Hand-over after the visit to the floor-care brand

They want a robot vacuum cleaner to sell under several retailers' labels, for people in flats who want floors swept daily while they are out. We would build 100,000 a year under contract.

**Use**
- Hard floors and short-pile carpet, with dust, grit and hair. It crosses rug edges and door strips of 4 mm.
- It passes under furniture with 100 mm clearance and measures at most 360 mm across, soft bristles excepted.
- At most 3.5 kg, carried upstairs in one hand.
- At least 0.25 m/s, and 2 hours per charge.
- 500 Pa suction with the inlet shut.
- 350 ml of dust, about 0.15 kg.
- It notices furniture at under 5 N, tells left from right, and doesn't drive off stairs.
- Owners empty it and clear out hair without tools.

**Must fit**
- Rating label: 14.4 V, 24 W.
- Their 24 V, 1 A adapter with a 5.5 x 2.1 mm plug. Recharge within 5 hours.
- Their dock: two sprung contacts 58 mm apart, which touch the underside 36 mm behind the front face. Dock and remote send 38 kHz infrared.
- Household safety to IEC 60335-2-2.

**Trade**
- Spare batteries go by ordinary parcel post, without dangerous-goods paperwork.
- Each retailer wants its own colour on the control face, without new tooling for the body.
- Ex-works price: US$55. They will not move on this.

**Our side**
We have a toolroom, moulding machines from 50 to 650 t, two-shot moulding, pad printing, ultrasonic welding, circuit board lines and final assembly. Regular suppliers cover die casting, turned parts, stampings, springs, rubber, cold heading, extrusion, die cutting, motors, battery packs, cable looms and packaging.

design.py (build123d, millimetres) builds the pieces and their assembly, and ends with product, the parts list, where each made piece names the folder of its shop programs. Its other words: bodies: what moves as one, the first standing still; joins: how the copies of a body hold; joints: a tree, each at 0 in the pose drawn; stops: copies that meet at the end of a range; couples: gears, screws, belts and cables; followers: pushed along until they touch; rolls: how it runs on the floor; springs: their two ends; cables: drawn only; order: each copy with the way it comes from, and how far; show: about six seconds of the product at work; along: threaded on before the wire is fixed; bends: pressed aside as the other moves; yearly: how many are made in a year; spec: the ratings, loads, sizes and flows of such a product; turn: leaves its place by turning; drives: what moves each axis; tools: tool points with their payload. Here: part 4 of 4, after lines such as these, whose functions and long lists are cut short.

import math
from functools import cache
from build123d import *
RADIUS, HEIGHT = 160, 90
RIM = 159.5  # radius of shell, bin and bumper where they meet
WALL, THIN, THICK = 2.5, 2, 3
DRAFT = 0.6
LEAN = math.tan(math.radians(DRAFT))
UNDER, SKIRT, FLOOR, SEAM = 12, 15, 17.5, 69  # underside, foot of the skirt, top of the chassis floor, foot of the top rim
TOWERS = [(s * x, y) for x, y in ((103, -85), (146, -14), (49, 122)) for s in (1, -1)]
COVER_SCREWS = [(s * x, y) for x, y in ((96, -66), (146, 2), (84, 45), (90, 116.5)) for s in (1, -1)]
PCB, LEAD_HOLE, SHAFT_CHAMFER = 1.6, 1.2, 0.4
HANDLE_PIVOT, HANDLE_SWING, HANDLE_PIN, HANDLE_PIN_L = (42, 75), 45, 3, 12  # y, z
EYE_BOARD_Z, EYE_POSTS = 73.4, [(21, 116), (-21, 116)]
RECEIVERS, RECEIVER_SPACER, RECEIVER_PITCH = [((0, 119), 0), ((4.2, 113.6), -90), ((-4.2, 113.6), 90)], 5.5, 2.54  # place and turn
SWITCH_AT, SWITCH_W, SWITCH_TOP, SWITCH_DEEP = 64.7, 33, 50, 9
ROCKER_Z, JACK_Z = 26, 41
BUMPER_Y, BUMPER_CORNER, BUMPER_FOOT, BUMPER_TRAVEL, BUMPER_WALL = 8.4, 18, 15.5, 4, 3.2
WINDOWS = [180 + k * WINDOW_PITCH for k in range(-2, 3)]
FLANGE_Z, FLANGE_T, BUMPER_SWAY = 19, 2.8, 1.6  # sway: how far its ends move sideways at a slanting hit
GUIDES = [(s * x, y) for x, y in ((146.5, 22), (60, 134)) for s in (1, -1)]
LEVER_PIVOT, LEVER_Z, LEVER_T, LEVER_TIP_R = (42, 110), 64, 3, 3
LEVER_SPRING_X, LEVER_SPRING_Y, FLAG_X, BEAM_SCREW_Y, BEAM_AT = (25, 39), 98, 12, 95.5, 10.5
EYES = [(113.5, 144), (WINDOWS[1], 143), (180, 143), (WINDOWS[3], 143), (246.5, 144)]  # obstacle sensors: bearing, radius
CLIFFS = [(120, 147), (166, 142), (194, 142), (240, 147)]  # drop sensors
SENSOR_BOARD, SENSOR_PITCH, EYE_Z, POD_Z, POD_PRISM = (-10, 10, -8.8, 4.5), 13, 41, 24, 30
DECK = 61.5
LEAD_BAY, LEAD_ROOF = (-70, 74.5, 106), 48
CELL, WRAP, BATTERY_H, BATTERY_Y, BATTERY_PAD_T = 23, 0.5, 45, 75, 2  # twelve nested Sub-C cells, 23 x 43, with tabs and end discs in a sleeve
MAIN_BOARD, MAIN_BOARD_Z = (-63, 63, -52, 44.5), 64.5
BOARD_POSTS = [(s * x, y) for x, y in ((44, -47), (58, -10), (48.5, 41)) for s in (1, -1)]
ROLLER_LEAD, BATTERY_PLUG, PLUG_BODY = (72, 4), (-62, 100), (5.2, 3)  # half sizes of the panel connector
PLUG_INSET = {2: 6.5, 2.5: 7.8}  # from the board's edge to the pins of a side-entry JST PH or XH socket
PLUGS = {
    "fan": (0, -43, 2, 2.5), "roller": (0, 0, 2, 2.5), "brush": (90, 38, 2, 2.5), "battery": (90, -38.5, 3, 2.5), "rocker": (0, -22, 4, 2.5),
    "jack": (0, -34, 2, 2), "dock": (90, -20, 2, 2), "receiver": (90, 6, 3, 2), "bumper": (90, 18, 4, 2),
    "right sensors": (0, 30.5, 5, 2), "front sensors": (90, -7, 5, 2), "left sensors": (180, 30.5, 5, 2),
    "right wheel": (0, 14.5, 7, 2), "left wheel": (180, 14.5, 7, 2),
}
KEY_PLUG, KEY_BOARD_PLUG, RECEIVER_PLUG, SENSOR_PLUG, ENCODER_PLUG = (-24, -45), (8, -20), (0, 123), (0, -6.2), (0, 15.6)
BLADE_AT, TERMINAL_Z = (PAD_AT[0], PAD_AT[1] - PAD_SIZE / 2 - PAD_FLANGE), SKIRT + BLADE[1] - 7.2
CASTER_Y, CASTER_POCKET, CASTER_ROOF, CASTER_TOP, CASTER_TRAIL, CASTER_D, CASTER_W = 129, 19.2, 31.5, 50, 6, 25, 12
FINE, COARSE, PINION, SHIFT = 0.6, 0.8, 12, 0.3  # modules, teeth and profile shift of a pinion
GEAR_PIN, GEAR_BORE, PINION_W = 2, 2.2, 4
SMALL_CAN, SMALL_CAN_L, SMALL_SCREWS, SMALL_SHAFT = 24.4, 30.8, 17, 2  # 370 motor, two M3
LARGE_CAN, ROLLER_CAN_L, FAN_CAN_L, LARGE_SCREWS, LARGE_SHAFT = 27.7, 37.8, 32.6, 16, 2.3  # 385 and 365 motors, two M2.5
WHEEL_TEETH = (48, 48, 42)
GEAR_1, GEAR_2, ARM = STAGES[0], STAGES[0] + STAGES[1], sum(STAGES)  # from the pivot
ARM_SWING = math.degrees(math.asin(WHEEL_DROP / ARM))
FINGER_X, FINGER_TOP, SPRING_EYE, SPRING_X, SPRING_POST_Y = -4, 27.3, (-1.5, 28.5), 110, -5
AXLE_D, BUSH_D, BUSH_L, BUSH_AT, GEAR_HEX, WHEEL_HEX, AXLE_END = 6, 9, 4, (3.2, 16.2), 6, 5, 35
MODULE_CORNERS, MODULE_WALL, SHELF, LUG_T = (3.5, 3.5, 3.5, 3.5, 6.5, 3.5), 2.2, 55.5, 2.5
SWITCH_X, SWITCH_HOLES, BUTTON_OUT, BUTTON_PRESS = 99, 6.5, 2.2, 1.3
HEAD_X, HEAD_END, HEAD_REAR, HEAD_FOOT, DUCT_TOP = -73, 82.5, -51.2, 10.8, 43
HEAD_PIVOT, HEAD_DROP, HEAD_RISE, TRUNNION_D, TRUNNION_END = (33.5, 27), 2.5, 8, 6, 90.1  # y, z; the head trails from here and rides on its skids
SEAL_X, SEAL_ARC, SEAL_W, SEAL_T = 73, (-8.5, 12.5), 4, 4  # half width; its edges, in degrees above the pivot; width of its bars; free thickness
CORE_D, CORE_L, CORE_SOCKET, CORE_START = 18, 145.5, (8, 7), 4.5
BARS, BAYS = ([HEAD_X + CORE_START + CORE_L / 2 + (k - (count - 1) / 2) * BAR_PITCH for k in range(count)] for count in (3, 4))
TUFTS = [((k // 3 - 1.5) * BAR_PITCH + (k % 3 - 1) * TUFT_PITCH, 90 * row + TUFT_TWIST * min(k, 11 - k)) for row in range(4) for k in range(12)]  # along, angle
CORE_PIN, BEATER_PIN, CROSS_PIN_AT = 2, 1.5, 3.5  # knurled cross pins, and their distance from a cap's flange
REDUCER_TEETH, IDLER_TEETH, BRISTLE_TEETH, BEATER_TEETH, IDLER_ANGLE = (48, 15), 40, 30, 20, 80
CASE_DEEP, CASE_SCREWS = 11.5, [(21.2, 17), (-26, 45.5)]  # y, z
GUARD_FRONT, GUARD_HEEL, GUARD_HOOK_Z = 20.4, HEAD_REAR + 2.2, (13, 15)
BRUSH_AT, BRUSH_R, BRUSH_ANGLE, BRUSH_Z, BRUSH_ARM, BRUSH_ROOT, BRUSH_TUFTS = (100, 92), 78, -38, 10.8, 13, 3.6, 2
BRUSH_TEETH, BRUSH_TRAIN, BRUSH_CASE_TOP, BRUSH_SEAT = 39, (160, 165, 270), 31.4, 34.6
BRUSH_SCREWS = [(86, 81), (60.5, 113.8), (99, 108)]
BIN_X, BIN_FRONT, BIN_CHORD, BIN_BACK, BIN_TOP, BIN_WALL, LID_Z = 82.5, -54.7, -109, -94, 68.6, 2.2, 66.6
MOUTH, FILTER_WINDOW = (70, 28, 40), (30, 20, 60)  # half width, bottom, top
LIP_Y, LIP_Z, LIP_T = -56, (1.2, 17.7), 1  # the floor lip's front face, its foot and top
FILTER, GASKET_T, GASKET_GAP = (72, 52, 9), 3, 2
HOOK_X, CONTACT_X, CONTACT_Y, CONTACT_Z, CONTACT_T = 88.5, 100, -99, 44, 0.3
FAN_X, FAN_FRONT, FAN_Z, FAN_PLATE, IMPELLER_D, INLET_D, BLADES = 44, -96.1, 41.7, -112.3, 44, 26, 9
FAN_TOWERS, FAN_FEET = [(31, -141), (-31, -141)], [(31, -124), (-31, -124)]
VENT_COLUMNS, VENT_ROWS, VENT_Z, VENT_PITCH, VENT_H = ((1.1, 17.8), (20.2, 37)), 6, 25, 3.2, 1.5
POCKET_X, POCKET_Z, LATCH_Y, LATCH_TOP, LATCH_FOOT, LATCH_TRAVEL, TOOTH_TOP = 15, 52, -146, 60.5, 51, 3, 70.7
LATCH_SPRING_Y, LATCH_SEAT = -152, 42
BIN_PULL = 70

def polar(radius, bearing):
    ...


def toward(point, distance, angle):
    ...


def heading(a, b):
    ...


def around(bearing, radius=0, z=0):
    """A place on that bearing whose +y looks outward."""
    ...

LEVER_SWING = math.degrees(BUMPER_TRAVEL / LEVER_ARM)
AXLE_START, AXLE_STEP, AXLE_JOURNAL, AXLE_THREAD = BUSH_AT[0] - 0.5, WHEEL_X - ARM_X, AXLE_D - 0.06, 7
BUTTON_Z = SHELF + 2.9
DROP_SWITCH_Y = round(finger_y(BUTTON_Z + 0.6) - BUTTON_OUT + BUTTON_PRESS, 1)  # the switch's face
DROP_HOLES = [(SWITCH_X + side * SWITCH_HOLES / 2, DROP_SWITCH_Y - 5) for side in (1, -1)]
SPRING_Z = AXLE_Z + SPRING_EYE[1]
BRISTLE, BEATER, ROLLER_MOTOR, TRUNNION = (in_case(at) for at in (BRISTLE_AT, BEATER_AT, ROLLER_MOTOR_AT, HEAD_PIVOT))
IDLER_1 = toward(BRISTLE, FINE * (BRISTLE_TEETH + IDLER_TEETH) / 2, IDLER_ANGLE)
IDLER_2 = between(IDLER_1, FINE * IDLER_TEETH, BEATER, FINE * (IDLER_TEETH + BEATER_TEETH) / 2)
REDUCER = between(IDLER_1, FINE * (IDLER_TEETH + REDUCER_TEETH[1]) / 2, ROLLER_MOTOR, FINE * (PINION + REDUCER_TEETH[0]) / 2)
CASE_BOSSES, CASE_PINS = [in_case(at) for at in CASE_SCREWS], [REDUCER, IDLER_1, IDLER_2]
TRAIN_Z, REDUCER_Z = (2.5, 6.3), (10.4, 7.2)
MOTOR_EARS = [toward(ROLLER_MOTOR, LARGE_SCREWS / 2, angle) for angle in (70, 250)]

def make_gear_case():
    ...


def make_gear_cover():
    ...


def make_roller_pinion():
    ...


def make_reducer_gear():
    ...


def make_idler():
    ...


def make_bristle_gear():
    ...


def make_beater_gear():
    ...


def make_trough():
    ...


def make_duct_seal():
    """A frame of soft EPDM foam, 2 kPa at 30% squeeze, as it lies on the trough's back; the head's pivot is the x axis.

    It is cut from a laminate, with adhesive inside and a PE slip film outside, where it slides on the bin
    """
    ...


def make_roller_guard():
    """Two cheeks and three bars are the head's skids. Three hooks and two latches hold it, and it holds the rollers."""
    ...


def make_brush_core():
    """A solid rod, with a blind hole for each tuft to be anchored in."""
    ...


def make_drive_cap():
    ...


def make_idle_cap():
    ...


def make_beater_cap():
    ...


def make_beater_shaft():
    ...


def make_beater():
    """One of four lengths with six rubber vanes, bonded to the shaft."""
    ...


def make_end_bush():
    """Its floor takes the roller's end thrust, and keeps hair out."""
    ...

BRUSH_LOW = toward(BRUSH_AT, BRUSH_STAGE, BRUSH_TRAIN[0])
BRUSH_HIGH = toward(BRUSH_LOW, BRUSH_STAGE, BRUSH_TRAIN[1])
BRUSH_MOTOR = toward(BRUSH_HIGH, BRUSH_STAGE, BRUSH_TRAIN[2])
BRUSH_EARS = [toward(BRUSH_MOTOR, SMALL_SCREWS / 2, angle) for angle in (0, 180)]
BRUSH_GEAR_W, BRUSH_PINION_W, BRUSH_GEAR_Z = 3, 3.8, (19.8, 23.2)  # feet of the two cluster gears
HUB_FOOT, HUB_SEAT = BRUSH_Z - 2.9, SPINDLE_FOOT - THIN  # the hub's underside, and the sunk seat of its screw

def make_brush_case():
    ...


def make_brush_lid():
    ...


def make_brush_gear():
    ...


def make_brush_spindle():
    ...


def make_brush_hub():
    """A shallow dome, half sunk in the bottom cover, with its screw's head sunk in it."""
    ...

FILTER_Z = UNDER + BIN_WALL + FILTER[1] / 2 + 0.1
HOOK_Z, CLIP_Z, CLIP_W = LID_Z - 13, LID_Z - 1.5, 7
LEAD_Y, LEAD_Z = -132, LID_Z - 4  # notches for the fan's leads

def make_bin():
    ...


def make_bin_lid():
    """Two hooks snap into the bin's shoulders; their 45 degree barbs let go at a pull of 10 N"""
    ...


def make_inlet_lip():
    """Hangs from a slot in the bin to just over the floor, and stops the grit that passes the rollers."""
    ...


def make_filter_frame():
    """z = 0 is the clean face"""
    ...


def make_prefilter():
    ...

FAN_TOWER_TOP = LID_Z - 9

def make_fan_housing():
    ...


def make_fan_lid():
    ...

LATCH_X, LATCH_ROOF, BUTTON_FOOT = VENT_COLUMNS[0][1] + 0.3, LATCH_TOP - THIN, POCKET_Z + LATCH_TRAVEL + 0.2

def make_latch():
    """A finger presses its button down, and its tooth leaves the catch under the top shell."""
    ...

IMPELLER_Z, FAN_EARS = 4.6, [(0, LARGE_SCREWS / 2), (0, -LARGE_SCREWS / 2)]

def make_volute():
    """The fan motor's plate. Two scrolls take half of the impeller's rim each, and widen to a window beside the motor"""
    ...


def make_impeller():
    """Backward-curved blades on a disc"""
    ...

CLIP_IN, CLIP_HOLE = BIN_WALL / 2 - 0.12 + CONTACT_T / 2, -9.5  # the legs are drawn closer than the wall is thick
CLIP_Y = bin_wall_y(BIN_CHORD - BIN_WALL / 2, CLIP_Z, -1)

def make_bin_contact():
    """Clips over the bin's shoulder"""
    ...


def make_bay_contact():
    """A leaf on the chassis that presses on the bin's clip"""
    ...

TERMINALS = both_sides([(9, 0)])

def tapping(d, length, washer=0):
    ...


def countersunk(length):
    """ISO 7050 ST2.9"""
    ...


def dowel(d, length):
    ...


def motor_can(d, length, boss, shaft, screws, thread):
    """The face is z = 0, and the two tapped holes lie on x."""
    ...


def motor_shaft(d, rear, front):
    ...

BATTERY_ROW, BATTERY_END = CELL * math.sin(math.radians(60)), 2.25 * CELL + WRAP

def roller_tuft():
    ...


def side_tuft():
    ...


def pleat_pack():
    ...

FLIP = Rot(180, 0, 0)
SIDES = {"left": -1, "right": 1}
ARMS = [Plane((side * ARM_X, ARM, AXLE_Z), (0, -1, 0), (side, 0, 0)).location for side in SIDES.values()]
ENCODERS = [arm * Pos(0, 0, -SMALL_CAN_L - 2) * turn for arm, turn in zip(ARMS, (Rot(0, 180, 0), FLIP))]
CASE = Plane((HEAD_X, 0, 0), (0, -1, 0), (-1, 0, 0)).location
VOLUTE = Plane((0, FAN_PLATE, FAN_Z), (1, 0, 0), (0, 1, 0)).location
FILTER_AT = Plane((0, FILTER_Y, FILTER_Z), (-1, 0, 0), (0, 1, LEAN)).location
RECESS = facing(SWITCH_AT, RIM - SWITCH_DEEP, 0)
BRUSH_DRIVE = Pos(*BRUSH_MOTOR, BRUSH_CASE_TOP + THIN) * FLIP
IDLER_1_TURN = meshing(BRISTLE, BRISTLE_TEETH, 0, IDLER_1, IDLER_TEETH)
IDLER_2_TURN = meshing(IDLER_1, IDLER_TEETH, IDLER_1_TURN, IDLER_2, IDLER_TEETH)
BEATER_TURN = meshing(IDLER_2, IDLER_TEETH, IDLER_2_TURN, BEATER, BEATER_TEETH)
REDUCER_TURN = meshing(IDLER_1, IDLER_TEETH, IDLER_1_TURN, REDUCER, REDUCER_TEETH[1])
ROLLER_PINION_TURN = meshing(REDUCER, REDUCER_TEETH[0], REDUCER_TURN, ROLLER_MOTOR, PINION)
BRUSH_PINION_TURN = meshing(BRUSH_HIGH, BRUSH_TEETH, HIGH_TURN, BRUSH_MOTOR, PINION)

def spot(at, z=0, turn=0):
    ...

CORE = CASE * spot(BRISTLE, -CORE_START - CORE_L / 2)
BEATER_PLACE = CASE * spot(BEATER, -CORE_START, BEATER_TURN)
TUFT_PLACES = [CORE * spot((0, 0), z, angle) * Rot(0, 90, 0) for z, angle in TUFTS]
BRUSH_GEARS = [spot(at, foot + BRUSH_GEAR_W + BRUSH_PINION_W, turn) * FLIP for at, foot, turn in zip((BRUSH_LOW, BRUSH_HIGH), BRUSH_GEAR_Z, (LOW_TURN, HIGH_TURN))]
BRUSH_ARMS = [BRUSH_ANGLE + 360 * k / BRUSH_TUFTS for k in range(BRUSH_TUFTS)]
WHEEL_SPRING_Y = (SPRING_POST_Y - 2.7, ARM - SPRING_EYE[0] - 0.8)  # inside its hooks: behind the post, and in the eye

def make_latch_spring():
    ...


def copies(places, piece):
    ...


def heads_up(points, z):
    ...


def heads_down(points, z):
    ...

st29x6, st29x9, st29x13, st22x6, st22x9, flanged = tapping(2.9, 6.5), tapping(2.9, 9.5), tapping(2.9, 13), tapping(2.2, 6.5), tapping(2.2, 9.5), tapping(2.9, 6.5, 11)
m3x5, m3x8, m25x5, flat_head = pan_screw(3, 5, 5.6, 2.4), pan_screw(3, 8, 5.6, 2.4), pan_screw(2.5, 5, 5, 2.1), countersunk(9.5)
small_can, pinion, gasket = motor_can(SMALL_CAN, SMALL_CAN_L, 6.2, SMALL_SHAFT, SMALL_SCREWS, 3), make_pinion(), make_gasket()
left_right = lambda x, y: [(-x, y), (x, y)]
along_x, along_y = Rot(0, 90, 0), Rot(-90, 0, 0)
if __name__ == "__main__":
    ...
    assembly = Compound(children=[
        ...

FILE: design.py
        *copies(heads_up(left_right(*DROP_HOLES[0]), SHELF + 5.8), tapping(2, 10)),  # Switch screw
        Location() * make_trough(),  # Trough-1
        Pos(0, *HEAD_PIVOT) * Rot(-90 - SEAL_ARC[1], 0, 0) * make_duct_seal(),  # Duct seal-1
        Location() * make_roller_guard(),  # Roller guard-1
        CASE * make_gear_case(),  # Gear case-1
        CASE * make_gear_cover(),  # Gear cover-1
        *copies([CASE * at for at in heads_up(CASE_BOSSES, CASE_DEEP + THIN)], countersunk(22)),  # Case screw
        CASE * spot(ROLLER_MOTOR, 0, heading(ROLLER_MOTOR, MOTOR_EARS[0])) * motor_can(LARGE_CAN, ROLLER_CAN_L, 10, LARGE_SHAFT, LARGE_SCREWS, 2.5),  # Roller motor-1
        CASE * spot(ROLLER_MOTOR) * motor_shaft(LARGE_SHAFT, ROLLER_CAN_L + 1.5, 10.8),  # Roller motor shaft-1
        *copies([CASE * at for at in heads_up(MOTOR_EARS, THIN)], m25x5),  # Roller motor screw
        CASE * spot(ROLLER_MOTOR, 6.8, ROLLER_PINION_TURN) * make_roller_pinion(),  # Roller pinion-1
        *copies([CASE * spot(at, 0.3) for at in CASE_PINS], dowel(GEAR_PIN, 12)),  # Case pin
        CASE * spot(REDUCER, REDUCER_Z[0], REDUCER_TURN) * FLIP * make_reducer_gear(),  # Reducer gear-1
        *copies([CASE * spot(IDLER_1, 0, IDLER_1_TURN), CASE * spot(IDLER_2, 0, IDLER_2_TURN)], make_idler()),  # Idler
        CASE * spot(BRISTLE) * make_bristle_gear(),  # Bristle gear-1
        CASE * spot(BEATER, 0, BEATER_TURN) * make_beater_gear(),  # Beater gear-1
        CORE * make_brush_core(),  # Brush core-1
        *copies(TUFT_PLACES, roller_tuft()),  # Roller tuft
        CORE * Pos(0, 0, CORE_L / 2) * make_drive_cap(),  # Drive cap-1
        CORE * Pos(0, 0, -CORE_L / 2) * FLIP * make_idle_cap(),  # Idle cap-1
        *copies([CORE * Pos(-8, 0, side * (CORE_L / 2 - CROSS_PIN_AT)) * along_x for side in (1, -1)], dowel(CORE_PIN, 16)),  # Core pin
        BEATER_PLACE * Pos(-4, 0, -CROSS_PIN_AT) * along_x * dowel(BEATER_PIN, 8),  # Beater pin-1
        BEATER_PLACE * make_beater_shaft(),  # Beater shaft-1
        *copies([CASE * spot(BEATER, HEAD_X - x, BEATER_TURN) for x in BAYS], make_beater()),  # Beater
        BEATER_PLACE * make_beater_cap(),  # Beater cap-1
        *copies([CASE * spot(at, -CORE_START - CORE_L - THIN - 0.3) * FLIP for at in (BRISTLE, BEATER)], make_end_bush()),  # End bush
        Location() * make_brush_case(),  # Brush case-1
        *copies(heads_down(BRUSH_SCREWS[:2], SKIRT), flat_head),  # Brush case screw
        Location() * make_brush_lid(),  # Brush lid-1
        *copies(heads_up(BRUSH_SCREWS, BRUSH_SEAT), st29x9),  # Brush lid screw
        BRUSH_DRIVE * small_can,  # Brush motor-1
        BRUSH_DRIVE * motor_shaft(SMALL_SHAFT, SMALL_CAN_L + 1.5, 6.5),  # Brush motor shaft-1
        *copies(heads_down(BRUSH_EARS, BRUSH_CASE_TOP), m3x5),  # Brush motor screw
        BRUSH_DRIVE * spot((0, 0), 2.5, -BRUSH_PINION_TURN) * pinion,  # Brush pinion-1
        *copies(heads_up([BRUSH_LOW, BRUSH_HIGH], FLOOR + 0.1), dowel(GEAR_PIN, 14)),  # Brush pin
        *copies(BRUSH_GEARS, make_brush_gear()),  # Brush gear
        spot(BRUSH_AT, 0, BRUSH_ANGLE) * make_brush_spindle(),  # Brush spindle-1
        spot(BRUSH_AT, 0, BRUSH_ANGLE) * make_brush_hub(),  # Brush hub-1
        *copies([spot(BRUSH_AT, BRUSH_Z, angle) for angle in BRUSH_ARMS], side_tuft()),  # Side tuft
        Pos(*BRUSH_AT, HUB_SEAT) * FLIP * st22x9,  # Hub screw-1
        Location() * make_bin(),  # Bin-1
        Location() * make_bin_lid(),  # Bin lid-1
        Pos(0, LIP_Y, UNDER) * Rot(90 + DRAFT, 0, 0) * Pos(0, sum(LIP_Z) / 2 - UNDER) * make_inlet_lip(),  # Inlet lip-1
        FILTER_AT * make_filter_frame(),  # Filter frame-1
        FILTER_AT * Pos(0, 0, 1.5) * pleat_pack(),  # Filter pleats-1
        FILTER_AT * Pos(0, 0, FILTER[2]) * make_prefilter(),  # Prefilter-1
        FILTER_AT * Pos(0, 0, -GASKET_T) * gasket,  # Gasket-1
        Pos(0, FAN_FRONT - (LID_Z - FILTER_Z) * LEAN, FILTER_Z) * Rot(-DRAFT, 0, 0) * along_y * gasket,  # Gasket-2
        *copies([Pos(*at, CLIP_Z + 0.7) * Rot(-DRAFT, 0, 90) for at in left_right(CONTACT_X, CLIP_Y)], make_bin_contact()),  # Bin contact
        *copies([spot(at, CONTACT_Z + CONTACT_T / 2, -90) for at in left_right(CONTACT_X, CONTACT_Y)], make_bay_contact()),  # Bay contact
        *copies(heads_up(left_right(CONTACT_X, CONTACT_Y), CONTACT_Z + CONTACT_T), st29x6),  # Contact screw
        Location() * make_fan_housing(),  # Fan housing-1
        *copies(heads_down(FAN_FEET, UNDER), flat_head),  # Fan housing screw
        Location() * make_fan_lid(),  # Fan lid-1
        *copies(heads_down(FAN_TOWERS, FAN_TOWER_TOP - WALL), st29x9),  # Fan lid screw
        VOLUTE * make_volute(),  # Volute-1
        VOLUTE * Rot(0, 0, 90) * motor_can(LARGE_CAN, FAN_CAN_L, 10, LARGE_SHAFT, LARGE_SCREWS, 2.5),  # Fan motor-1
        VOLUTE * motor_shaft(LARGE_SHAFT, FAN_CAN_L + 1.5, 11),  # Fan motor shaft-1
        *copies([VOLUTE * at for at in heads_up(FAN_EARS, THIN)], m25x5),  # Fan motor screw
        VOLUTE * Pos(0, 0, IMPELLER_Z) * make_impeller(),  # Impeller-1
        Location() * make_latch(),  # Latch-1
        Pos(0, LATCH_SPRING_Y, LATCH_SEAT) * make_latch_spring(),  # Latch spring-1
    ])


# ================================================================ product
UP, DOWN, AHEAD, ASTERN, LEFT, RIGHT = [0, 0, 1], [0, 0, -1], [0, 1, 0], [0, -1, 0], [-1, 0, 0], [1, 0, 0]
WHITE, GREY, BLACK, PURPLE, NATURAL, SMOKE = "#f4f4f6 plastic", "#a2a2a2 plastic", "#161618 plastic", "#74507a plastic", "#ece8dc plastic", "#56565c plastic"
HOUSING, POM, NYLON = "PC-ABS", "acetal (POM)", "PA6"
CORE_PITCH = 0.9  # AWG 28


def made(material, finish, *names, **words):
    return {name: {"folder": name.lower().replace(" ", "_"), "material": material, "finish": finish, **words} for name in names}


def bought(what, *names, **words):
    return {name: {"bought": what, **words} for name in names}


def knurled(d, length, name):
    return bought(f"knurled pin {d}x{length}", name, material="steel", finish="steel")


def forming(length):
    return [{"male": True, "d": 2.9, "pitch": -1.1, "from": [0, 0, 0], "to": [0, 0, -length]}]


def tapped(d, pitch, start, end):
    return {"male": False, "d": d, "pitch": pitch, "from": start, "to": end}


def motor(what, name, grams, screws, d, pitch):
    ears = [tapped(d, pitch, [x, 0, 0], [x, 0, -3.5]) for x in (screws / 2, -screws / 2)]
    return bought(what, name, material="steel", finish="zinc steel", grams=grams, threads=ears) | bought(what, f"{name} shaft", material="steel", finish="steel")


def each(name, last, first=1):
    return [f"{name}-{k}" for k in range(first, last + 1)]


def share(name, count, k):
    """The copies of a piece that belong to wheel drive k."""
    return each(name, count * k, count * (k - 1) + 1)


def xyz(place, *point):
    return [round(v, 3) for v in (place * Pos(*point)).position]


def hinge(name, on, at, axis, **words):
    return {"name": name, "type": "hinge", "on": on, "moves": name, "at": at, "axis": axis, **words}


def slide(name, on, at, axis, travel, **words):
    return {"name": name, "type": "slide", "on": on, "moves": name, "at": at, "axis": axis, "range": [0, travel], **words}


def mesh(follows, drive, teeth_of_follower, teeth_of_driver, follower, driver):
    return {"follows": follows, "drive": drive, "ratio": -teeth_of_driver / teeth_of_follower, "between": [follower, driver]}


def put(names, way=UP, travel=70):
    return {"put": [names] if isinstance(names, str) else names, "from": way, "travel": travel}


def unit(name, steps, way=UP, travel=70):
    """Built aside, then put in as one."""
    return [{"group": name, "steps": steps}, put(f"@{name}", way, travel)]


def outward(bearing, sign=1):
    return [*(round(sign * v, 4) for v in polar(1, bearing)), 0]


def socket_pins(name):
    angle, along, _, pitch = PLUGS[name]
    return toward({0: (MAIN_BOARD[1], along), 180: (MAIN_BOARD[0], along), 90: (along, MAIN_BOARD[3])}[angle], -PLUG_INSET[pitch], angle)


def socket(name, pin=None):
    """Where a lead leaves a socket of the main board, and where it has left the board."""
    angle, _, pins, pitch = PLUGS[name]
    start = toward(socket_pins(name), 0 if pin is None else (pin - (pins + 1) / 2) * pitch, angle + 90)
    return [(*toward(start, reach, angle), MAIN_BOARD_Z + PCB + 2.2) for reach in (0, PLUG_INSET[pitch] + 1)]


def cable(d, colour, *points, body="frame", last_on=None):
    """A cable through the points; the last two of them may lie on another body."""
    ways = [(Vector(points[min(k + 1, len(points) - 1)]) - Vector(points[max(k - 1, 0)])).normalized() for k in range(len(points))]
    holders = [body] * (len(points) - 2) + [last_on or body] * 2
    return {"d": d, "finish": f"{colour} rubber", "through": [[on, [round(v, 2) for v in at], [round(v, 3) for v in way]]
        for on, at, way in zip(holders, points, ways)]}


def ribbon(cores, *points, **words):
    """Thin wires side by side along the points: supply, return and signals."""
    points, across = [Vector(at) for at in points], [Vector(1, 0, 0)]
    for before, after in zip([points[0], *points], [*points[1:], points[-1]]):
        side = (after - before).normalized().cross(Vector(UP))
        across.append(side.normalized() * math.copysign(1, side.dot(across[-1])) if side.length > 0.3 else across[-1])
    shifted = lambda k: [at + side * CORE_PITCH * (k - (cores - 1) / 2) for at, side in zip(points, across[1:])]
    return [cable(CORE_PITCH, colour, *shifted(k), **words) for k, colour in enumerate(("red", "black", "yellow", "white", "blue")[:cores])]

def twin(plug, run, ends, d=1.1, pins=(1, 2), **words):
    """A red and a black wire, side by side from a socket to two terminals."""
    apart = lambda shift: [(x, y, z + shift) for x, y, z in run]
    return [cable(d, colour, *socket(plug, pin), *apart(shift), *end, **words) for pin, colour, shift, end in zip(pins, ("red", "black"), (0.6, -0.6), ends)]


def on_side(side, *points):
    return [(side * x, y, z) for x, y, z in points]


def battery_leads(pin, colour):
    """One core from the main board to the socket, and one of 100 mm from the plug to the pack, which can so be laid beside the robot."""
    step = pin - 2
    x, y = BATTERY_PLUG[0] + 3 * step, BATTERY_PLUG[1]
    above = [(-44 + 2 * step, 58, 65.5), (-50 + 2 * step, 72, 65), (-54 + 2 * step, 84, 65), (x + 1.5, y - 7, 65.5), (x, y - 0.5, 60), (x, y, LEAD_ROOF + WALL + 4)]
    coiled = [(x - 1, y, 23), (x - 2, 93, 17), (x - 2, 84, 17.5), (x - 2, 78, 25), (x - 2, 78, 37), (x - 2, 84.5, 44), (x - 2, 91, 37), (x - 2, 91, 32 - 2 * step)]
    end = [(-58, 86, 26 - 2 * step), (-BATTERY_END, BATTERY_Y + 6, 26 - 2 * step)]
    return [cable(1.4, colour, *socket("battery", pin), *above), cable(1.4, colour, (x, y, LEAD_ROOF - 17), *coiled, *end)]


def under_well(start, lane):
    """Along the deck, under the handle's finger well."""
    return [(start, 56, 65), (lane, 67, DECK + 1.1), (lane, 80, DECK + 1.1), (lane, 90, DECK + 1.1)]


def down_to_sensor(at, z):
    return [xyz(around(*at, z), *SENSOR_PLUG, height) for height in (12, PCB)]


def wheel_drive(k, name, side):
    """Everything of one sprung wheel drive, by the words of the product."""
    arm, wheel, first, second, rotor, button = (f"{name} {part}" for part in ("arm", "wheel", "first gear", "second gear", "wheel rotor", "drop button"))
    case, cradle, cover = (f"{name.title()} {part}-1" for part in ("arm", "cradle", "hood"))
    place, out, inboard = ARMS[k - 1], [side, 0, 0], [-side, 0, 0]
    pins, bushes, can = share("Arm pin", 2, k), share("Axle bush", 2, k), [f"Wheel motor-{k}", f"Wheel motor shaft-{k}"]
    gearbox = [
        put(case), put(can, inboard), put(share("Wheel motor screw", 2, k), out), put(f"Encoder board-{k}", inboard), put(f"Encoder magnet-{k}", inboard),
        *(put(copy, out) for copy in (f"Wheel pinion-{k}", pins, bushes[0], f"First gear-{k}", f"Second gear-{k}", f"Axle gear-{k}", f"Axle-{k}")),
        *unit(f"{name} lid", [put(f"Arm lid-{k}"), put(bushes[1], inboard)], out), put(share("Arm screw", 3, k), out),
        *unit(f"{name} tyre", [put(f"Wheel-{k}"), put(f"Tyre-{k}", inboard)], out), put(f"Wheel screw-{k}", out),
    ]
    return {
        "bodies": {
            arm: [case, f"Arm lid-{k}", can[0], f"Encoder board-{k}", *share("Arm screw", 3, k), *share("Wheel motor screw", 2, k), *pins, *bushes],
            wheel: [f"{part}-{k}" for part in ("Axle", "Axle gear", "Wheel", "Tyre", "Wheel screw")],
            first: [f"First gear-{k}"], second: [f"Second gear-{k}"], rotor: [can[1], f"Wheel pinion-{k}", f"Encoder magnet-{k}"],
            button: [f"Drop switch button-{k}"],
        },
        "joins": [
            *([copy, case, "press"] for copy in (*pins, bushes[0])), [bushes[1], f"Arm lid-{k}", "press"], [f"Encoder board-{k}", can[0], "solder"],
            [f"Wheel pinion-{k}", can[1], "press"], [f"Encoder magnet-{k}", can[1], "glue"], [f"Tyre-{k}", f"Wheel-{k}", "glue"],
        ],
        "joints": [
            hinge(arm, "frame", xyz(place, 0, 0, 0), RIGHT, range=[0, round(ARM_SWING, 1)], lifted=True),
            *(hinge(body, arm, xyz(place, x, 0, z), LEFT) for body, x, z in ((wheel, ARM, 12), (second, GEAR_2, 11), (first, GEAR_1, 7), (rotor, 0, -10))),
            slide(button, "frame", [side * SWITCH_X, DROP_SWITCH_Y, BUTTON_Z], ASTERN, BUTTON_OUT - 0.2),
        ],
        "stops": [{"joint": arm, "at": at, "between": [case, cover]} for at in (0, round(ARM_SWING, 1))],
        "couples": [
            mesh(second, wheel, PINION, WHEEL_TEETH[2], f"Second gear-{k}", f"Axle gear-{k}"),
            mesh(first, second, PINION, WHEEL_TEETH[1], f"First gear-{k}", f"Second gear-{k}"),
            mesh(rotor, first, PINION, WHEEL_TEETH[0], f"Wheel pinion-{k}", f"First gear-{k}"),
        ],
        "followers": [{"joint": button, "between": [f"Drop switch button-{k}", case], "toward": -1}],
        "springs": [{"copy": f"Wheel spring-{k}", "from": ["frame", [side * SPRING_X, WHEEL_SPRING_Y[0], SPRING_Z]],
            "to": [arm, [side * SPRING_X, WHEEL_SPRING_Y[1], SPRING_Z]]}],
        "drives": [{"joint": wheel, "by": can, "rated": 0.12, "peak": 0.5, "speed": 535}],
        "cables": [
            *ribbon(5, *socket(f"{name} wheel", 3), *on_side(side, (76, 17, 67.5), (85, 30, 65), (85, 46, 64), (77, 56, 64), (68, 57.6, 62)),
                *(xyz(ENCODERS[k - 1], ENCODER_PLUG[0], y, -2) for y in (23, ENCODER_PLUG[1])), last_on=arm),
            *twin(f"{name} wheel", on_side(side, (78, 15, 70), (94, 20, 66)),
                [on_side(side, (SWITCH_X + x, 32, 59), (SWITCH_X + x, DROP_SWITCH_Y - 10, BUTTON_Z)) for x in (-5, 5)], pins=(6, 7)),
        ],
        "order": [
            put(cradle), *unit(f"{name} drive", gearbox), put(cover), put(share("Module screw", 3, 3 - k)), put([f"Drop switch-{k}", f"Drop switch button-{k}"]),
            put(f"Switch screw-{k}"), put(f"Wheel spring-{k}"), put(f"Spring screw-{k}"),
        ],
    }


WHEEL_DRIVES = [wheel_drive(k, name, side) for k, (name, side) in enumerate(SIDES.items(), 1)]


def of_wheels(word):
    return [item for drive in WHEEL_DRIVES for item in drive[word]]


LEVERS = [(k, f"{name} lever", f"{name.title()} lever-1", side) for k, (name, side) in enumerate(SIDES.items(), 1)]
ROLLER_TUFTS, ROLLER_CAN, BRUSH_CAN, FAN_CAN = each("Roller tuft", len(TUFTS)), *([f"{name} motor-1", f"{name} motor shaft-1"]
    for name in ("Roller", "Brush", "Fan"))
FAN_UNIT = ["Fan housing-1", "Fan lid-1", "Volute-1", "Fan motor-1", "Gasket-2", "Latch spring-1",
    *each("Fan housing screw", 2), *each("Fan lid screw", 2), *each("Fan motor screw", 2)]
BEATERS, MODULES, PAD_TERMINALS = each("Beater", len(BAYS)), each("Receiver module", len(RECEIVERS)), each("Pad terminal", 2)
ROLLER_TAGS = [xyz(CASE * spot(ROLLER_MOTOR, 0, heading(ROLLER_MOTOR, MOTOR_EARS[0])), y, x, -ROLLER_CAN_L - 4.6) for x, y in TERMINALS]
BRUSH_TAGS = [xyz(BRUSH_DRIVE, y, x, -SMALL_CAN_L - 4) for x, y in TERMINALS]

ROLLER_HEAD = [
    put("Trough-1"),
    *unit("bristle roller", [
        put("Brush core-1"), put("Drive cap-1", LEFT), put("Idle cap-1", RIGHT), put(each("Core pin", 2), AHEAD, 30),
        *(put(name, [round(v, 4) for v in Plane(at).z_dir], 20) for name, at in zip(ROLLER_TUFTS, TUFT_PLACES)), put("End bush-1", RIGHT),
    ], DOWN),
    *unit("beater", [
        put("Beater shaft-1"), *(put(copy, RIGHT, 170) for copy in BEATERS), put("Beater cap-1", LEFT),
        put("Beater pin-1", [round(v, 4) for v in Plane(BEATER_PLACE).x_dir], 30), put("End bush-2", RIGHT),
    ], DOWN),
    *unit("roller gears", [
        put("Gear case-1"), put(ROLLER_CAN, RIGHT),
        *(put(copy, LEFT) for copy in (each("Roller motor screw", 2), "Roller pinion-1", each("Case pin", 3), "Bristle gear-1",
            "Idler-1", "Idler-2", "Beater gear-1", "Reducer gear-1", "Gear cover-1")),
    ], LEFT),
    put(each("Case screw", 2), LEFT), put("Duct seal-1", ASTERN),
]
BRUSH_GEARBOX = [
    put("Brush case-1"), put(each("Brush pin", 2)), put("Brush spindle-1"), put("Brush gear-1"), put("Brush gear-2"),
    *unit("brush motor", [put("Brush lid-1"), put(BRUSH_CAN), put(each("Brush motor screw", 2), DOWN), put("Brush pinion-1", DOWN)]),
    put(each("Brush lid screw", 3)),
]
BIN_UNIT = [
    put("Bin-1"), put("Inlet lip-1", DOWN), put(each("Bin contact", 2)),
    *unit("filter", [put("Filter frame-1"), put("Filter pleats-1", AHEAD), put("Prefilter-1", AHEAD), put("Gasket-1", ASTERN)]),
    *unit("fan unit", [
        put("Fan housing-1"), put("Gasket-2", AHEAD),
        *unit("blower", [put("Volute-1"), put(FAN_CAN, ASTERN), put(each("Fan motor screw", 2), AHEAD), put("Impeller-1", AHEAD)]),
        put("Latch spring-1"), put("Latch-1"), put("Fan lid-1"), put(each("Fan lid screw", 2), DOWN),
    ], ASTERN, 80),
    put(each("Fan housing screw", 2), DOWN), put("Bin lid-1"),
]
TOP_UNIT = [
    put("Top shell-1"), put("Panel-1"),
    {"put": ["Handle-1"], "turn": {"at": [0, 55, 76.5], "axis": RIGHT, "angle": 85}, "path": [[0, 32, 25], [0, 0, 40]]},  # its goosenecks are threaded through their slots
    *({"put": [f"Handle pin-{k}"], "path": [[-side * HANDLE_PIN_L, 0, 0], [0, 0, -70]]} for k, side in enumerate(SIDES.values(), 1)),
    put(each("Handle screw", 2), DOWN), put("Light guide-1", DOWN), put([*each("Key cap", 3), "Lamp cap-1"]),
    put(each("Touch spring", 3), DOWN), put("Key board-1", DOWN), put(each("Key board screw", 4), DOWN), put("Receiver dome-1", DOWN),
    *unit("receiver", [put("Receiver board-1"), put(MODULES)], DOWN), put(each("Receiver screw", 2), DOWN),
]

product = {
    "name": "Robot vacuum cleaner",
    "yearly": 100000,
    "pieces": {
        **made(HOUSING, WHITE, "Top shell", "Handle", "Wheel"),
        **made(HOUSING, GREY, "Chassis", "Bottom cover", "Battery door", "Roller guard", "Bin", "Bin lid", "Fan housing", "Fan lid", "Filter frame"),
        **made(HOUSING, BLACK, "Bumper", "Switch plate", "Left cradle", "Right cradle", "Left hood", "Right hood", "Trough", "Volute"),
        **made("PA6-GF30", BLACK, "Left arm", "Right arm", "Arm lid", "Gear case", "Gear cover", "Brush case", "Brush lid"),
        **made("acrylic", PURPLE, "Panel"),
        **made("PC", PURPLE, "Key cap", "Lamp cap"),
        **made("PC", "#d9cfdd plastic", "Light guide"),
        **made("PC", "#101014 plastic", "Receiver dome", "Sensor pod"),
        **made("PC", SMOKE, "Bumper window"),
        **made(POM, NATURAL, "Wheel pinion", "Roller pinion", "Second gear", "Idler", "Brush gear", "Left lever", "Right lever", "Caster fork", "End bush"),
        "Brush pinion": made(POM, NATURAL, "Wheel pinion")["Wheel pinion"],
        **made(POM, NATURAL, "First gear", "Axle gear", "Reducer gear", "Bristle gear", "Beater gear", "Brush spindle", "Impeller"),
        **made(POM, GREY, "Latch"),
        **made(NYLON, BLACK, "Caster roller", "Drive cap", "Idle cap", "Beater cap", "Brush hub"),
        **made("PP", GREY, "Brush core"),
        **made("rubber NR", "black rubber", "Tyre", "Stud strip"),
        **made("rubber EPDM", "grey rubber", "Beater", "Inlet lip"),
        **made("foam", "dark grey foam", "Gasket", "Battery pad", "Duct seal"),
        **made("fabric", "white fabric", "Prefilter"),
        **made("cold-heading steel C10C", "zinc steel", "Caster stem"),
        **made("cold-heading steel C10C", "steel", "Axle", threads=[tapped(3, 0.5, [0, 0, AXLE_END], [0, 0, AXLE_END - AXLE_THREAD])]),
        **made("stainless steel 304", "stainless steel", "Beater shaft"),
        **made("phosphor bronze", "nickel", "Bin contact", "Bay contact", flexible=True),
        **made("brass C260", "nickel", "Dock pad"),
        **made("spring steel", "steel", "Wheel spring", "Lever spring", "Latch spring", "Touch spring"),
        **made("FR4", "green", "Main board", "Key board", "Receiver board", "Obstacle board", "Cliff board", "Encoder board"),
        **bought("TAPPING 2.9x6.5", "Contact screw"),
        **bought("TAPPING 2.9x9.5", "Shell screw", "Fan lid screw", "Brush lid screw"),
        **bought("TAPPING 2.9x13", "Module screw"),
        **bought("TAPPING 2.2x6.5", "Board screw", "Key board screw", "Receiver screw", "Barrier screw", "Obstacle screw"),
        **bought("TAPPING 2.2x9.5", "Cliff screw", "Arm screw", "Hub screw"), **bought("TAPPING 2x10", "Switch screw"),
        **bought("countersunk tapping screw ISO 7050 ST2.9x9.5", "Cover screw", "Door screw", "Brush case screw",
            "Fan housing screw", material="steel", finish="zinc steel", threads=forming(9.5)),
        **bought("countersunk tapping screw DIN 7982 ST2.9x22", "Case screw", material="steel", finish="zinc steel", threads=forming(22)),
        **bought("washer-head tapping screw ST2.9x6.5, head 11", "Guide screw", "Lever screw", "Handle screw",
            material="steel", finish="zinc steel", threads=forming(6.5)),
        **bought("washer-head tapping screw ST2.9x6.5, head 8", "Spring screw", material="steel", finish="zinc steel", threads=forming(6.5)),
        **bought("ISO7045 M3x5 with locking patch", "Wheel motor screw", "Brush motor screw"),
        **bought("ISO7045 M3x8 with locking patch", "Wheel screw"),
        **bought("ISO7045 M2.5x5 with locking patch", "Roller motor screw", "Fan motor screw"),
        **bought("ISO2338 2x18", "Arm pin"), **bought("ISO2338 2x12", "Case pin"), **bought("ISO2338 2x14", "Brush pin"),
        **knurled(HANDLE_PIN, HANDLE_PIN_L, "Handle pin"), **knurled(3, 18, "Caster pin"), **knurled(CORE_PIN, 16, "Core pin"), **knurled(BEATER_PIN, 8, "Beater pin"),
        **bought("O-ring 3x1, EPDM 70 Shore A", "Caster ring", material="rubber EPDM", finish="black rubber"),
        **bought("sintered bronze bush 6x9x4", "Axle bush", material="sintered bronze", finish="bronze"),
        **motor("brushed DC motor 370, 14.4 V 2 W 5000 rpm, knurled shaft with rear end", "Wheel motor", 52, SMALL_SCREWS, 3, 0.5),
        **motor("brushed DC motor 370, 14.4 V 1.5 W 6800 rpm, knurled shaft", "Brush motor", 50, SMALL_SCREWS, 3, 0.5),
        **motor("brushed DC motor 385, 14.4 V 6 W 7200 rpm, knurled shaft", "Roller motor", 78, LARGE_SCREWS, 2.5, 0.45),
        **motor("brushed DC motor 365, 14.4 V 7 W 12000 rpm, knurled shaft", "Fan motor", 58, LARGE_SCREWS, 2.5, 0.45),
        **bought("ring magnet 14x2x2, plastic-bonded ferrite, six poles on its face", "Encoder magnet", material="ferrite", finish=BLACK, grams=1.1),
        **bought("Ni-MH battery pack 14.4 V 3500 mAh, 12 Sub-C cells, with thermistor, resettable fuse and 70 C thermal cut-out",
            "Battery", material="steel", finish="#2f8f4a plastic", grams=760),
        **bought("three-pole panel socket, 3 mm pitch, 5 A", "Battery socket", material="PA6", finish=BLACK),
        **bought("latching three-pole plug, 3 mm pitch, 5 A", "Battery plug", material="PA6", finish=BLACK),
        **bought("insulated push-on terminal for a 4.8x0.5 blade", "Pad terminal", material="brass C260", finish=NATURAL, grams=0.6),
        **bought("infrared receiver TSOP38238, 5 V, on a 5.5 mm spacer", "Receiver module", material="PC", finish=BLACK),
        **bought("snap-in rocker switch 21x15, 6 A 250 V", "Rocker switch", material="PA6", finish=BLACK, grams=4),
        **bought("snap-in DC power jack 5.5x2.1, 24 V 2 A", "Power jack", material="PA6", finish=BLACK, grams=2),
        **bought("subminiature microswitch 12.8x5.8 with 2 mm plunger travel, 30 V 0.1 A", "Drop switch", "Drop switch button", material="PA6", finish=BLACK),
        **bought("slotted light barrier with leads, 5 V", "Light barrier", material="PC", finish=BLACK),
        **bought("nylon bristle tuft 2.5x16.5", "Roller tuft", material="PA6", finish="#e8e8e8 plastic", grams=0.08),
        **bought("nylon bristle tuft 3.6x70", "Side tuft", material="PA6", finish="#f6f6f6 plastic", grams=0.4, flexible=True),
        **bought("pleated HEPA filter medium 68x48x7", "Filter pleats", material="paper", finish="white paper", grams=3),
    },
    "bodies": {
        "frame": ["Chassis-1"],
        **{body: pieces for drive in WHEEL_DRIVES for body, pieces in drive["bodies"].items()},
        "caster swivel": ["Caster fork-1", "Caster stem-1", "Caster ring-1", "Caster pin-1"], "caster roller": ["Caster roller-1"],
        "roller head": ["Trough-1", "Duct seal-1", "Roller guard-1", "Gear case-1", "Gear cover-1", ROLLER_CAN[0],
            *each("Case screw", 2), *each("Roller motor screw", 2), *each("Case pin", 3), *each("End bush", 2)],
        "bristle roller": ["Bristle gear-1", "Brush core-1", "Drive cap-1", "Idle cap-1", *each("Core pin", 2), *ROLLER_TUFTS],
        "beater": ["Beater gear-1", "Beater shaft-1", *BEATERS, "Beater cap-1", "Beater pin-1"],
        "first idler": ["Idler-1"], "second idler": ["Idler-2"], "reducer": ["Reducer gear-1"], "roller rotor": [ROLLER_CAN[1], "Roller pinion-1"],
        "side brush": ["Brush spindle-1", "Brush hub-1", "Hub screw-1", *each("Side tuft", BRUSH_TUFTS)],
        "low brush gear": ["Brush gear-1"], "high brush gear": ["Brush gear-2"], "brush rotor": [BRUSH_CAN[1], "Brush pinion-1"],
        "bin": ["Bin-1", "Bin lid-1", "Inlet lip-1", "Filter frame-1", "Filter pleats-1", "Prefilter-1", "Gasket-1", *each("Bin contact", 2), *FAN_UNIT],
        "fan": [FAN_CAN[1], "Impeller-1"], "latch": ["Latch-1"],
        "bumper": ["Bumper-1", *each("Bumper window", len(WINDOWS)), *each("Stud strip", 2)],
        **{body: [copy] for _, body, copy, _ in LEVERS},
        "handle": ["Handle-1", *each("Handle pin", 2)],
    },
    "joins": [
        *of_wheels("joins"),
        ["Panel-1", "Top shell-1", "glue"], *([cap, "Light guide-1", "glue"] for cap in (*each("Key cap", 3), "Lamp cap-1")),
        *([pin, "Handle-1", "press"] for pin in each("Handle pin", 2)),
        ["Rocker switch-1", "Switch plate-1", "snap"], ["Power jack-1", "Switch plate-1", "snap"],
        ["Battery socket-1", "Chassis-1", "snap"], ["Battery plug-1", "Battery socket-1", "snap"], ["Battery pad-1", "Chassis-1", "glue"],
        *([copy, f"Dock pad-{k}", "snap"] for k, copy in enumerate(PAD_TERMINALS, 1)), *([copy, "Receiver board-1", "solder"] for copy in MODULES),
        ["Roller guard-1", "Trough-1", "snap"], ["Duct seal-1", "Trough-1", "glue"],
        *([copy, "Bumper-1", "glue"] for copy in (*each("Bumper window", len(WINDOWS)), *each("Stud strip", 2))),
        ["Caster stem-1", "Caster fork-1", "press"], ["Caster pin-1", "Caster fork-1", "press"], ["Caster ring-1", "Caster stem-1", "snap"],
        *([pin, "Gear case-1", "press"] for pin in each("Case pin", 3)), ["Roller pinion-1", ROLLER_CAN[1], "press"],
        *([tuft, "Brush core-1", "press"] for tuft in ROLLER_TUFTS),  # each is driven in with a wire anchor that bites into the core
        *(join for k, cap in enumerate(("Drive cap-1", "Idle cap-1"), 1) for join in ([cap, "Brush core-1", "press"], [f"Core pin-{k}", cap, "press"])),
        *([copy, "Beater shaft-1", "glue"] for copy in BEATERS), ["Beater cap-1", "Beater shaft-1", "press"], ["Beater pin-1", "Beater cap-1", "press"],
        *([pin, "Brush case-1", "press"] for pin in each("Brush pin", 2)), ["Brush pinion-1", BRUSH_CAN[1], "press"],
        *([tuft, "Brush hub-1", "glue"] for tuft in each("Side tuft", BRUSH_TUFTS)),
        ["Impeller-1", FAN_CAN[1], "press"], ["Inlet lip-1", "Bin-1", "glue"], ["Bin lid-1", "Bin-1", "snap"], ["Gasket-2", "Fan housing-1", "glue"],
        *([copy, "Filter frame-1", "glue"] for copy in ("Filter pleats-1", "Prefilter-1", "Gasket-1")),
        *([clip, "Bin-1", "clamp"] for clip in each("Bin contact", 2)),
    ],
    "joints": [
        *of_wheels("joints"),
        hinge("caster swivel", "frame", [0, CASTER_Y, CASTER_ROOF], UP), hinge("caster roller", "caster swivel", [0, CASTER_Y - CASTER_TRAIL, CASTER_D / 2], LEFT),
        hinge("roller head", "frame", [0, *HEAD_PIVOT], LEFT, range=[-HEAD_DROP, HEAD_RISE], holds_by="load", lifted=True),
        *(hinge(body, "roller head", xyz(CASE, *at, 4), RIGHT) for body, at in (
            ("bristle roller", BRISTLE), ("beater", BEATER), ("first idler", IDLER_1), ("second idler", IDLER_2),
            ("reducer", REDUCER), ("roller rotor", ROLLER_MOTOR))),
        *(hinge(body, "frame", [*at, BRUSH_GEAR_Z[1]], UP) for body, at in (
            ("side brush", BRUSH_AT), ("low brush gear", BRUSH_LOW), ("high brush gear", BRUSH_HIGH), ("brush rotor", BRUSH_MOTOR))),
        slide("bin", "frame", [0, BIN_CHORD, FLOOR], ASTERN, BIN_PULL, comes_out=True, after={"latch": LATCH_TRAVEL}),
        hinge("fan", "bin", [0, FAN_PLATE, FAN_Z], AHEAD), slide("latch", "bin", [0, LATCH_SPRING_Y, LATCH_TOP], DOWN, LATCH_TRAVEL),
        slide("bumper", "frame", [0, RIM, FLANGE_Z], ASTERN, BUMPER_TRAVEL),  # at a slanting hit it also turns 0.8 degrees about its front guides
        *(hinge(body, "frame", [side * LEVER_PIVOT[0], LEVER_PIVOT[1], LEVER_Z], [0, 0, -side], range=[0, round(LEVER_SWING, 1)])
          for _, body, _, side in LEVERS),
        hinge("handle", "frame", [0, *HANDLE_PIVOT], RIGHT, range=[0, HANDLE_SWING], holds_by="hand"),
    ],
    "stops": [
        *of_wheels("stops"),
        {"joint": "roller head", "at": -HEAD_DROP, "between": ["Trough-1", "Bottom cover-1"]},
        {"joint": "roller head", "at": HEAD_RISE, "between": ["Trough-1", "Chassis-1"]},
        *({"joint": "bumper", "at": at, "between": ["Bumper-1", "Chassis-1"]} for at in (0, BUMPER_TRAVEL)),
        *({"joint": "handle", "at": at, "between": ["Handle-1", "Top shell-1"]} for at in (0, HANDLE_SWING)),
        {"joint": "latch", "at": 0, "between": ["Latch-1", "Fan lid-1"]}, {"joint": "latch", "at": LATCH_TRAVEL, "between": ["Latch-1", "Fan housing-1"]},
    ],
    "couples": [
        *of_wheels("couples"),
        mesh("first idler", "bristle roller", IDLER_TEETH, BRISTLE_TEETH, "Idler-1", "Bristle gear-1"),
        mesh("second idler", "first idler", IDLER_TEETH, IDLER_TEETH, "Idler-2", "Idler-1"),
        mesh("beater", "second idler", BEATER_TEETH, IDLER_TEETH, "Beater gear-1", "Idler-2"),
        mesh("reducer", "first idler", REDUCER_TEETH[1], IDLER_TEETH, "Reducer gear-1", "Idler-1"),
        mesh("roller rotor", "reducer", PINION, REDUCER_TEETH[0], "Roller pinion-1", "Reducer gear-1"),
        mesh("low brush gear", "side brush", PINION, BRUSH_TEETH, "Brush gear-1", "Brush spindle-1"),
        mesh("high brush gear", "low brush gear", PINION, BRUSH_TEETH, "Brush gear-2", "Brush gear-1"),
        mesh("brush rotor", "high brush gear", PINION, BRUSH_TEETH, "Brush pinion-1", "Brush gear-2"),
    ],
    "followers": [*of_wheels("followers"), *({"joint": body, "between": [copy, "Bumper-1"], "toward": -1} for _, body, copy, _ in LEVERS)],
    "bends": [*([f"Bay contact-{k}", f"Bin contact-{k}"] for k in (1, 2)), ["Duct seal-1", "Bin-1"]],
    "springs": [
        *of_wheels("springs"),
        *({"copy": f"Lever spring-{k}", "from": ["frame", [side * LEVER_SPRING_X[0], LEVER_SPRING_Y, LEVER_Z]],
            "to": [body, [side * LEVER_SPRING_X[1], LEVER_SPRING_Y, LEVER_Z]]} for k, body, _, side in LEVERS),
        {"copy": "Latch spring-1", "from": ["bin", [0, LATCH_SPRING_Y, LATCH_SEAT]], "to": ["latch", [0, LATCH_SPRING_Y, LATCH_ROOF]]},
    ],
    "rolls": {"along": AHEAD, "wheels": [["left wheel", "Tyre-1"], ["right wheel", "Tyre-2"], ["caster roller", "Caster roller-1"]]},
    "drives": [
        *of_wheels("drives"),
        {"joint": "bristle roller", "by": ROLLER_CAN, "rated": 0.04, "peak": 0.18, "speed": 5400},
        {"joint": "side brush", "by": BRUSH_CAN, "rated": 0.04, "peak": 0.2, "speed": 1190},
        {"joint": "fan", "by": FAN_CAN, "rated": 0.005, "peak": 0.019, "speed": 72000},
    ],
    "tools": [{"on": "Bin-1", "at": [0, (BIN_FRONT + BIN_BACK) / 2, FAN_Z], "payload_kg": 0.15}],  # 350 ml of dust
    # Rails, all on the main board:
    #   24 V, 1 A from the jack or the dock pads, through a diode each, feeds the 1 A charger, whose switch has a push-pull gate driver.
    #   14.4 V, 1.2 A running, 1.7 A on carpet and 4 A peak, from the battery through its plug, the fuse and the rocker, which cuts the drives.
    #   5 V, 0.1 A and 0.45 A in pulses, feeds controller, keys and sensors. Its converter draws on either rail through a diode, so that a flat
    #     pack is charged, and shuts down under 11 V, so that the pack is never run flat.
    #     The controller reads the pack's voltage, and ends cleaning at 12 V.
    # Wheel motors (0.9 A stalled): a DRV8870 bridge each, cables "left wheel" and "right wheel", which also carry Hall encoder and drop switch.
    # Roller motor (2 A stalled), fan (2 A) and side brush motor (0.7 A): a MOSFET and a flywheel diode each; the fan's wires end at the bay contacts.
    # Each of the five motors has a shunt on an analogue input, and is switched off when it stalls.
    # Five obstacle and four drop sensors: one MOSFET pulses their LEDs at 37 mA, and each is read lit and dark through a multiplexer.
    #   Only the difference counts, so that daylight reads as no floor, and the robot stops.
    # Two bumper light barriers, the wheel drop switches and the three receiver modules: digital inputs.
    # Touch keys and their lamps: an AT42QT1070 on the key board, on the I2C bus. The only brakes are the wheel motors, shorted by their bridges.
    # Where several ribbons leave one socket, they share its supply pins and have a signal pin each
    "cables": [
        *of_wheels("cables"),
        *(wire for pin, colour in enumerate(("red", "yellow", "black"), 1) for wire in battery_leads(pin, colour)),
        *twin("rocker", [(78, -24, 68), (94, -40, 62), (102, -49, 48)],
            [[xyz(RECESS, x, ROCKER_Z + 3, -27), xyz(RECESS, x, ROCKER_Z, -17)] for x in (-3.5, 3.5)], 1.4, (1, 4)),
        *twin("jack", [(78, -36, 68), (96, -47, 61)], [[xyz(RECESS, x, JACK_Z + 3, -27), xyz(RECESS, x, JACK_Z, -17)] for x in (-3, 3)]),
        cable(1.4, "red", *socket("fan", 1), (78, -46, 67.5), (91, -58, 60), (93, -80, 53), (96, -92, 50), (CONTACT_X - 3, CONTACT_Y + 2.5, CONTACT_Z + CONTACT_T)),
        cable(1.4, "black", *socket("fan", 2), (71, -45, 70.5), (64, -51, 72), (0, -51.5, 71), (-62, -50, 71), (-80, -48, 68),
            (-91, -60, 60), (-93, -80, 53), (-96, -92, 50), (3 - CONTACT_X, CONTACT_Y + 2.5, CONTACT_Z + CONTACT_T)),
        *(cable(1.4, colour, *on_side(side, (CONTACT_X, CLIP_Y - CLIP_IN, CLIP_Z - 8.8), (96, -116, 57.5), (88, -125.5, 60), (80, -131, 62), (52, LEAD_Y, 64.3),
            (39, LEAD_Y, 64.3), (26, -131, 53), (19, -134, 39), (13, -141, 32), (11, -147.5, 34), (9, FAN_PLATE - FAN_CAN_L - 3.5, FAN_Z)), body="bin")
          for side, colour in ((1, "red"), (-1, "black"))),
        *twin("roller", [(70, 1.5, 66), (*ROLLER_LEAD, 59), (67, 13, 51), (40, 25, 46)],
            [[(x + 12, y, z), (x, y, z)] for x, y, z in ROLLER_TAGS], 1.4, last_on="roller head"),
        *twin("brush", [(44, 57, 66), (50, 70, 65.5), (54, 81, 66)], [[(x - 8, y, z - 0.6), (x, y, z)] for x, y, z in BRUSH_TAGS]),
        *(cable(1.1, colour, *socket("dock", pin), *under_well(side - 17, side * 7.5), (side * 7.5, 104, 63), (side * 8, 114, 62.5), (side * 16, 119, 54),
            *on_side(side, (27, 114.5, 44), (*BLADE_AT, TERMINAL_Z + 19), (*BLADE_AT, TERMINAL_Z + 15)))
          for pin, side, colour in ((1, 1, "red"), (2, -1, "black"))),
        *(wire for name, side in SIDES.items() for run, at, z in (
            (((90, 37, 68.5), (112, 48, 68.5), (124, 54, 63)), EYES[0 if side > 0 else 4], EYE_Z),
            (((76, 36, 68.3), (84, 52, 68), (88, 70, 66), (89, 90, 62), (87, 102, 57.5), (82, 110, 56)), EYES[1 if side > 0 else 3], EYE_Z),
            (((85, 40, 68.5), (107, 65, 68.5), (120, 73, 60)), CLIFFS[0 if side > 0 else 3], POD_Z))
          for wire in ribbon(3, *socket(f"{name} sensors"), *on_side(side, *run), *down_to_sensor(at, z))),
        *ribbon(3, *socket("front sensors"), *under_well(-5, -1.5), (-1.5, 104, 63), (0, 120, 62.5), (0, 132, 59), *down_to_sensor(EYES[2], EYE_Z)),
        *(wire for side, at in ((1, CLIFFS[1]), (-1, CLIFFS[2]))
          for wire in ribbon(3, *socket("front sensors"), *under_well(side * 2 - 5, side * 4.8), (side * 4.8, 104, 63), (side * 5, 116, 62.5),
              (side * 14, 126, 55), (side * 28, 131, 46), *down_to_sensor(at, POD_Z))),
        *(wire for side, run in ((1, under_well(18, 20)), (-1, [(13, 51, 67), (0, 52.5, 66), *under_well(-14, -20)]))
          for wire in ribbon(3, *socket("bumper"), *run, *on_side(side, (19.5, 96, 63.5), (FLAG_X + 3, BEAM_SCREW_Y + 4.8, 64.5)))),
        # the two ribbons to the top shell lie in loops, so that it can be lifted and unplugged
        *ribbon(3, *socket("receiver"), *under_well(5, 1.6), (2, 102, 65), (5, 116, 65), (16, 122, 63), (27, 128, 62), (25, 139, 64),
            (13, 142, 67), (3, 138, 69), *((RECEIVER_PLUG[0], RECEIVER_PLUG[1] + y, EYE_BOARD_Z - PCB - 2) for y in (8, 0))),
        *ribbon(5, *((KEY_PLUG[0], KEY_PLUG[1] + y, 68.3) for y in (0, 7)), (-32, -31, 71), (-55, -30, 72.8), (-78, -28, 72), (-86, -35, 72),
            (-78, -42, 73), (-50, -41, 74.5), (-15, -39, 74.5), (2, -36, 73.5),
            *((KEY_BOARD_PLUG[0], KEY_BOARD_PLUG[1] - y, 72.2) for y in (8, 0))),
    ],

    "order": [
        put("Chassis-1"), put("Battery pad-1", DOWN), put("Battery socket-1", DOWN),
        *unit("brush drive", BRUSH_GEARBOX), put(each("Brush case screw", 2), DOWN),
        *of_wheels("order"),
        *unit("caster", [put("Caster fork-1"), put("Caster stem-1", DOWN), put("Caster roller-1", DOWN), put("Caster pin-1", LEFT)], DOWN),
        put("Caster ring-1", UP, 12), *unit("roller head", ROLLER_HEAD, DOWN),
        *unit("bottom", [put("Bottom cover-1"), put(each("Dock pad", 2))], DOWN), put(each("Cover screw", len(COVER_SCREWS)), DOWN), put(PAD_TERMINALS),
        *(put(each(name, len(CLIFFS))) for name in ("Sensor pod", "Cliff board", "Cliff screw")),
        *(put(each(name, len(EYES))) for name in ("Obstacle board", "Obstacle screw")),
        *unit("bumper", [put("Bumper-1"), *(put(f"Bumper window-{k}", outward(at, -1), 20) for k, at in enumerate(WINDOWS, 1)),
            put(each("Stud strip", 2), AHEAD, 160)]), put(each("Guide screw", len(GUIDES))),
        put([copy for _, _, copy, _ in LEVERS]), put(each("Lever screw", 2)), put(each("Lever spring", 2)),
        *({"put": [f"Light barrier-{k}"], "path": [[-6 * side, 0, 0], [0, 0, 30]]} for k, _, _, side in LEVERS), put(each("Barrier screw", 2)),
        put(each("Bay contact", 2)), put(each("Contact screw", 2)),
        *unit("switch plate", [put("Switch plate-1"), put("Rocker switch-1", outward(SWITCH_AT), 30), put("Power jack-1", outward(SWITCH_AT), 30)]),
        put("Main board-1"), put(each("Board screw", len(BOARD_POSTS))),
        *unit("bin", BIN_UNIT, ASTERN, 120), *unit("top", TOP_UNIT, UP, 80), put(each("Shell screw", len(TOWERS)), DOWN),
        {"put": ["Roller guard-1"], "turn": {"at": [0, GUARD_HEEL, HEAD_FOOT], "axis": LEFT, "angle": 20}, "path": [[0, 1.5, -0.5], [0, 0, -60]]},
        *unit("side brush", [put("Brush hub-1"), *(put(f"Side tuft-{k}", outward(at + 90), 20) for k, at in enumerate(BRUSH_ARMS, 1))], DOWN),
        put("Hub screw-1", DOWN),
        put("Battery plug-1", DOWN), put("Battery-1", DOWN), put("Battery door-1", DOWN), put(each("Door screw", 2), DOWN),
    ],
    "show": [
        {"light": True, "seconds": 0.4},
        {"move": {"roll": 200, "roller head": 6, "side brush": 720, "bristle roller": -1440, "fan": 3600}, "seconds": 1.1, "steady": True},
        {"move": {"roll": 400, "roller head": 0, "side brush": 1440, "bristle roller": -2880, "fan": 7200}, "seconds": 1.1, "steady": True},
        {"move": {"bumper": BUMPER_TRAVEL}, "seconds": 0.3},
        {"move": {"bumper": 0, "roll": 250, "caster swivel": 180, "side brush": 2160, "bristle roller": -4320, "fan": 10800}, "seconds": 1.1},
        {"move": {"latch": LATCH_TRAVEL}, "seconds": 0.3},
        {"move": {"bin": BIN_PULL, "handle": HANDLE_SWING}, "seconds": 1},
        {"move": {"bin": 0, "handle": 0}, "seconds": 0.8},
        {"move": {"latch": 0}, "seconds": 0.2},
    ],
    "spec": {
        "size": [2 * RADIUS, 2 * RADIUS, HEIGHT], "grams": 3220, "volts": 14.4, "watts": 24, "run_hours": 2,
        # The fan draws about 500 Pa shut off, and 2.5 l/s through the filter. It takes the fine dust, and the rollers throw the grit
        "flows": [{"of": "air", "bar": 0.005, "in": [0, BIN_FRONT - 1, sum(MOUTH[1:]) / 2], "out": [sum(VENT_COLUMNS[0]) / 2, 1 - RIM, VENT_Z], "bore": VENT_H}],
    },
}
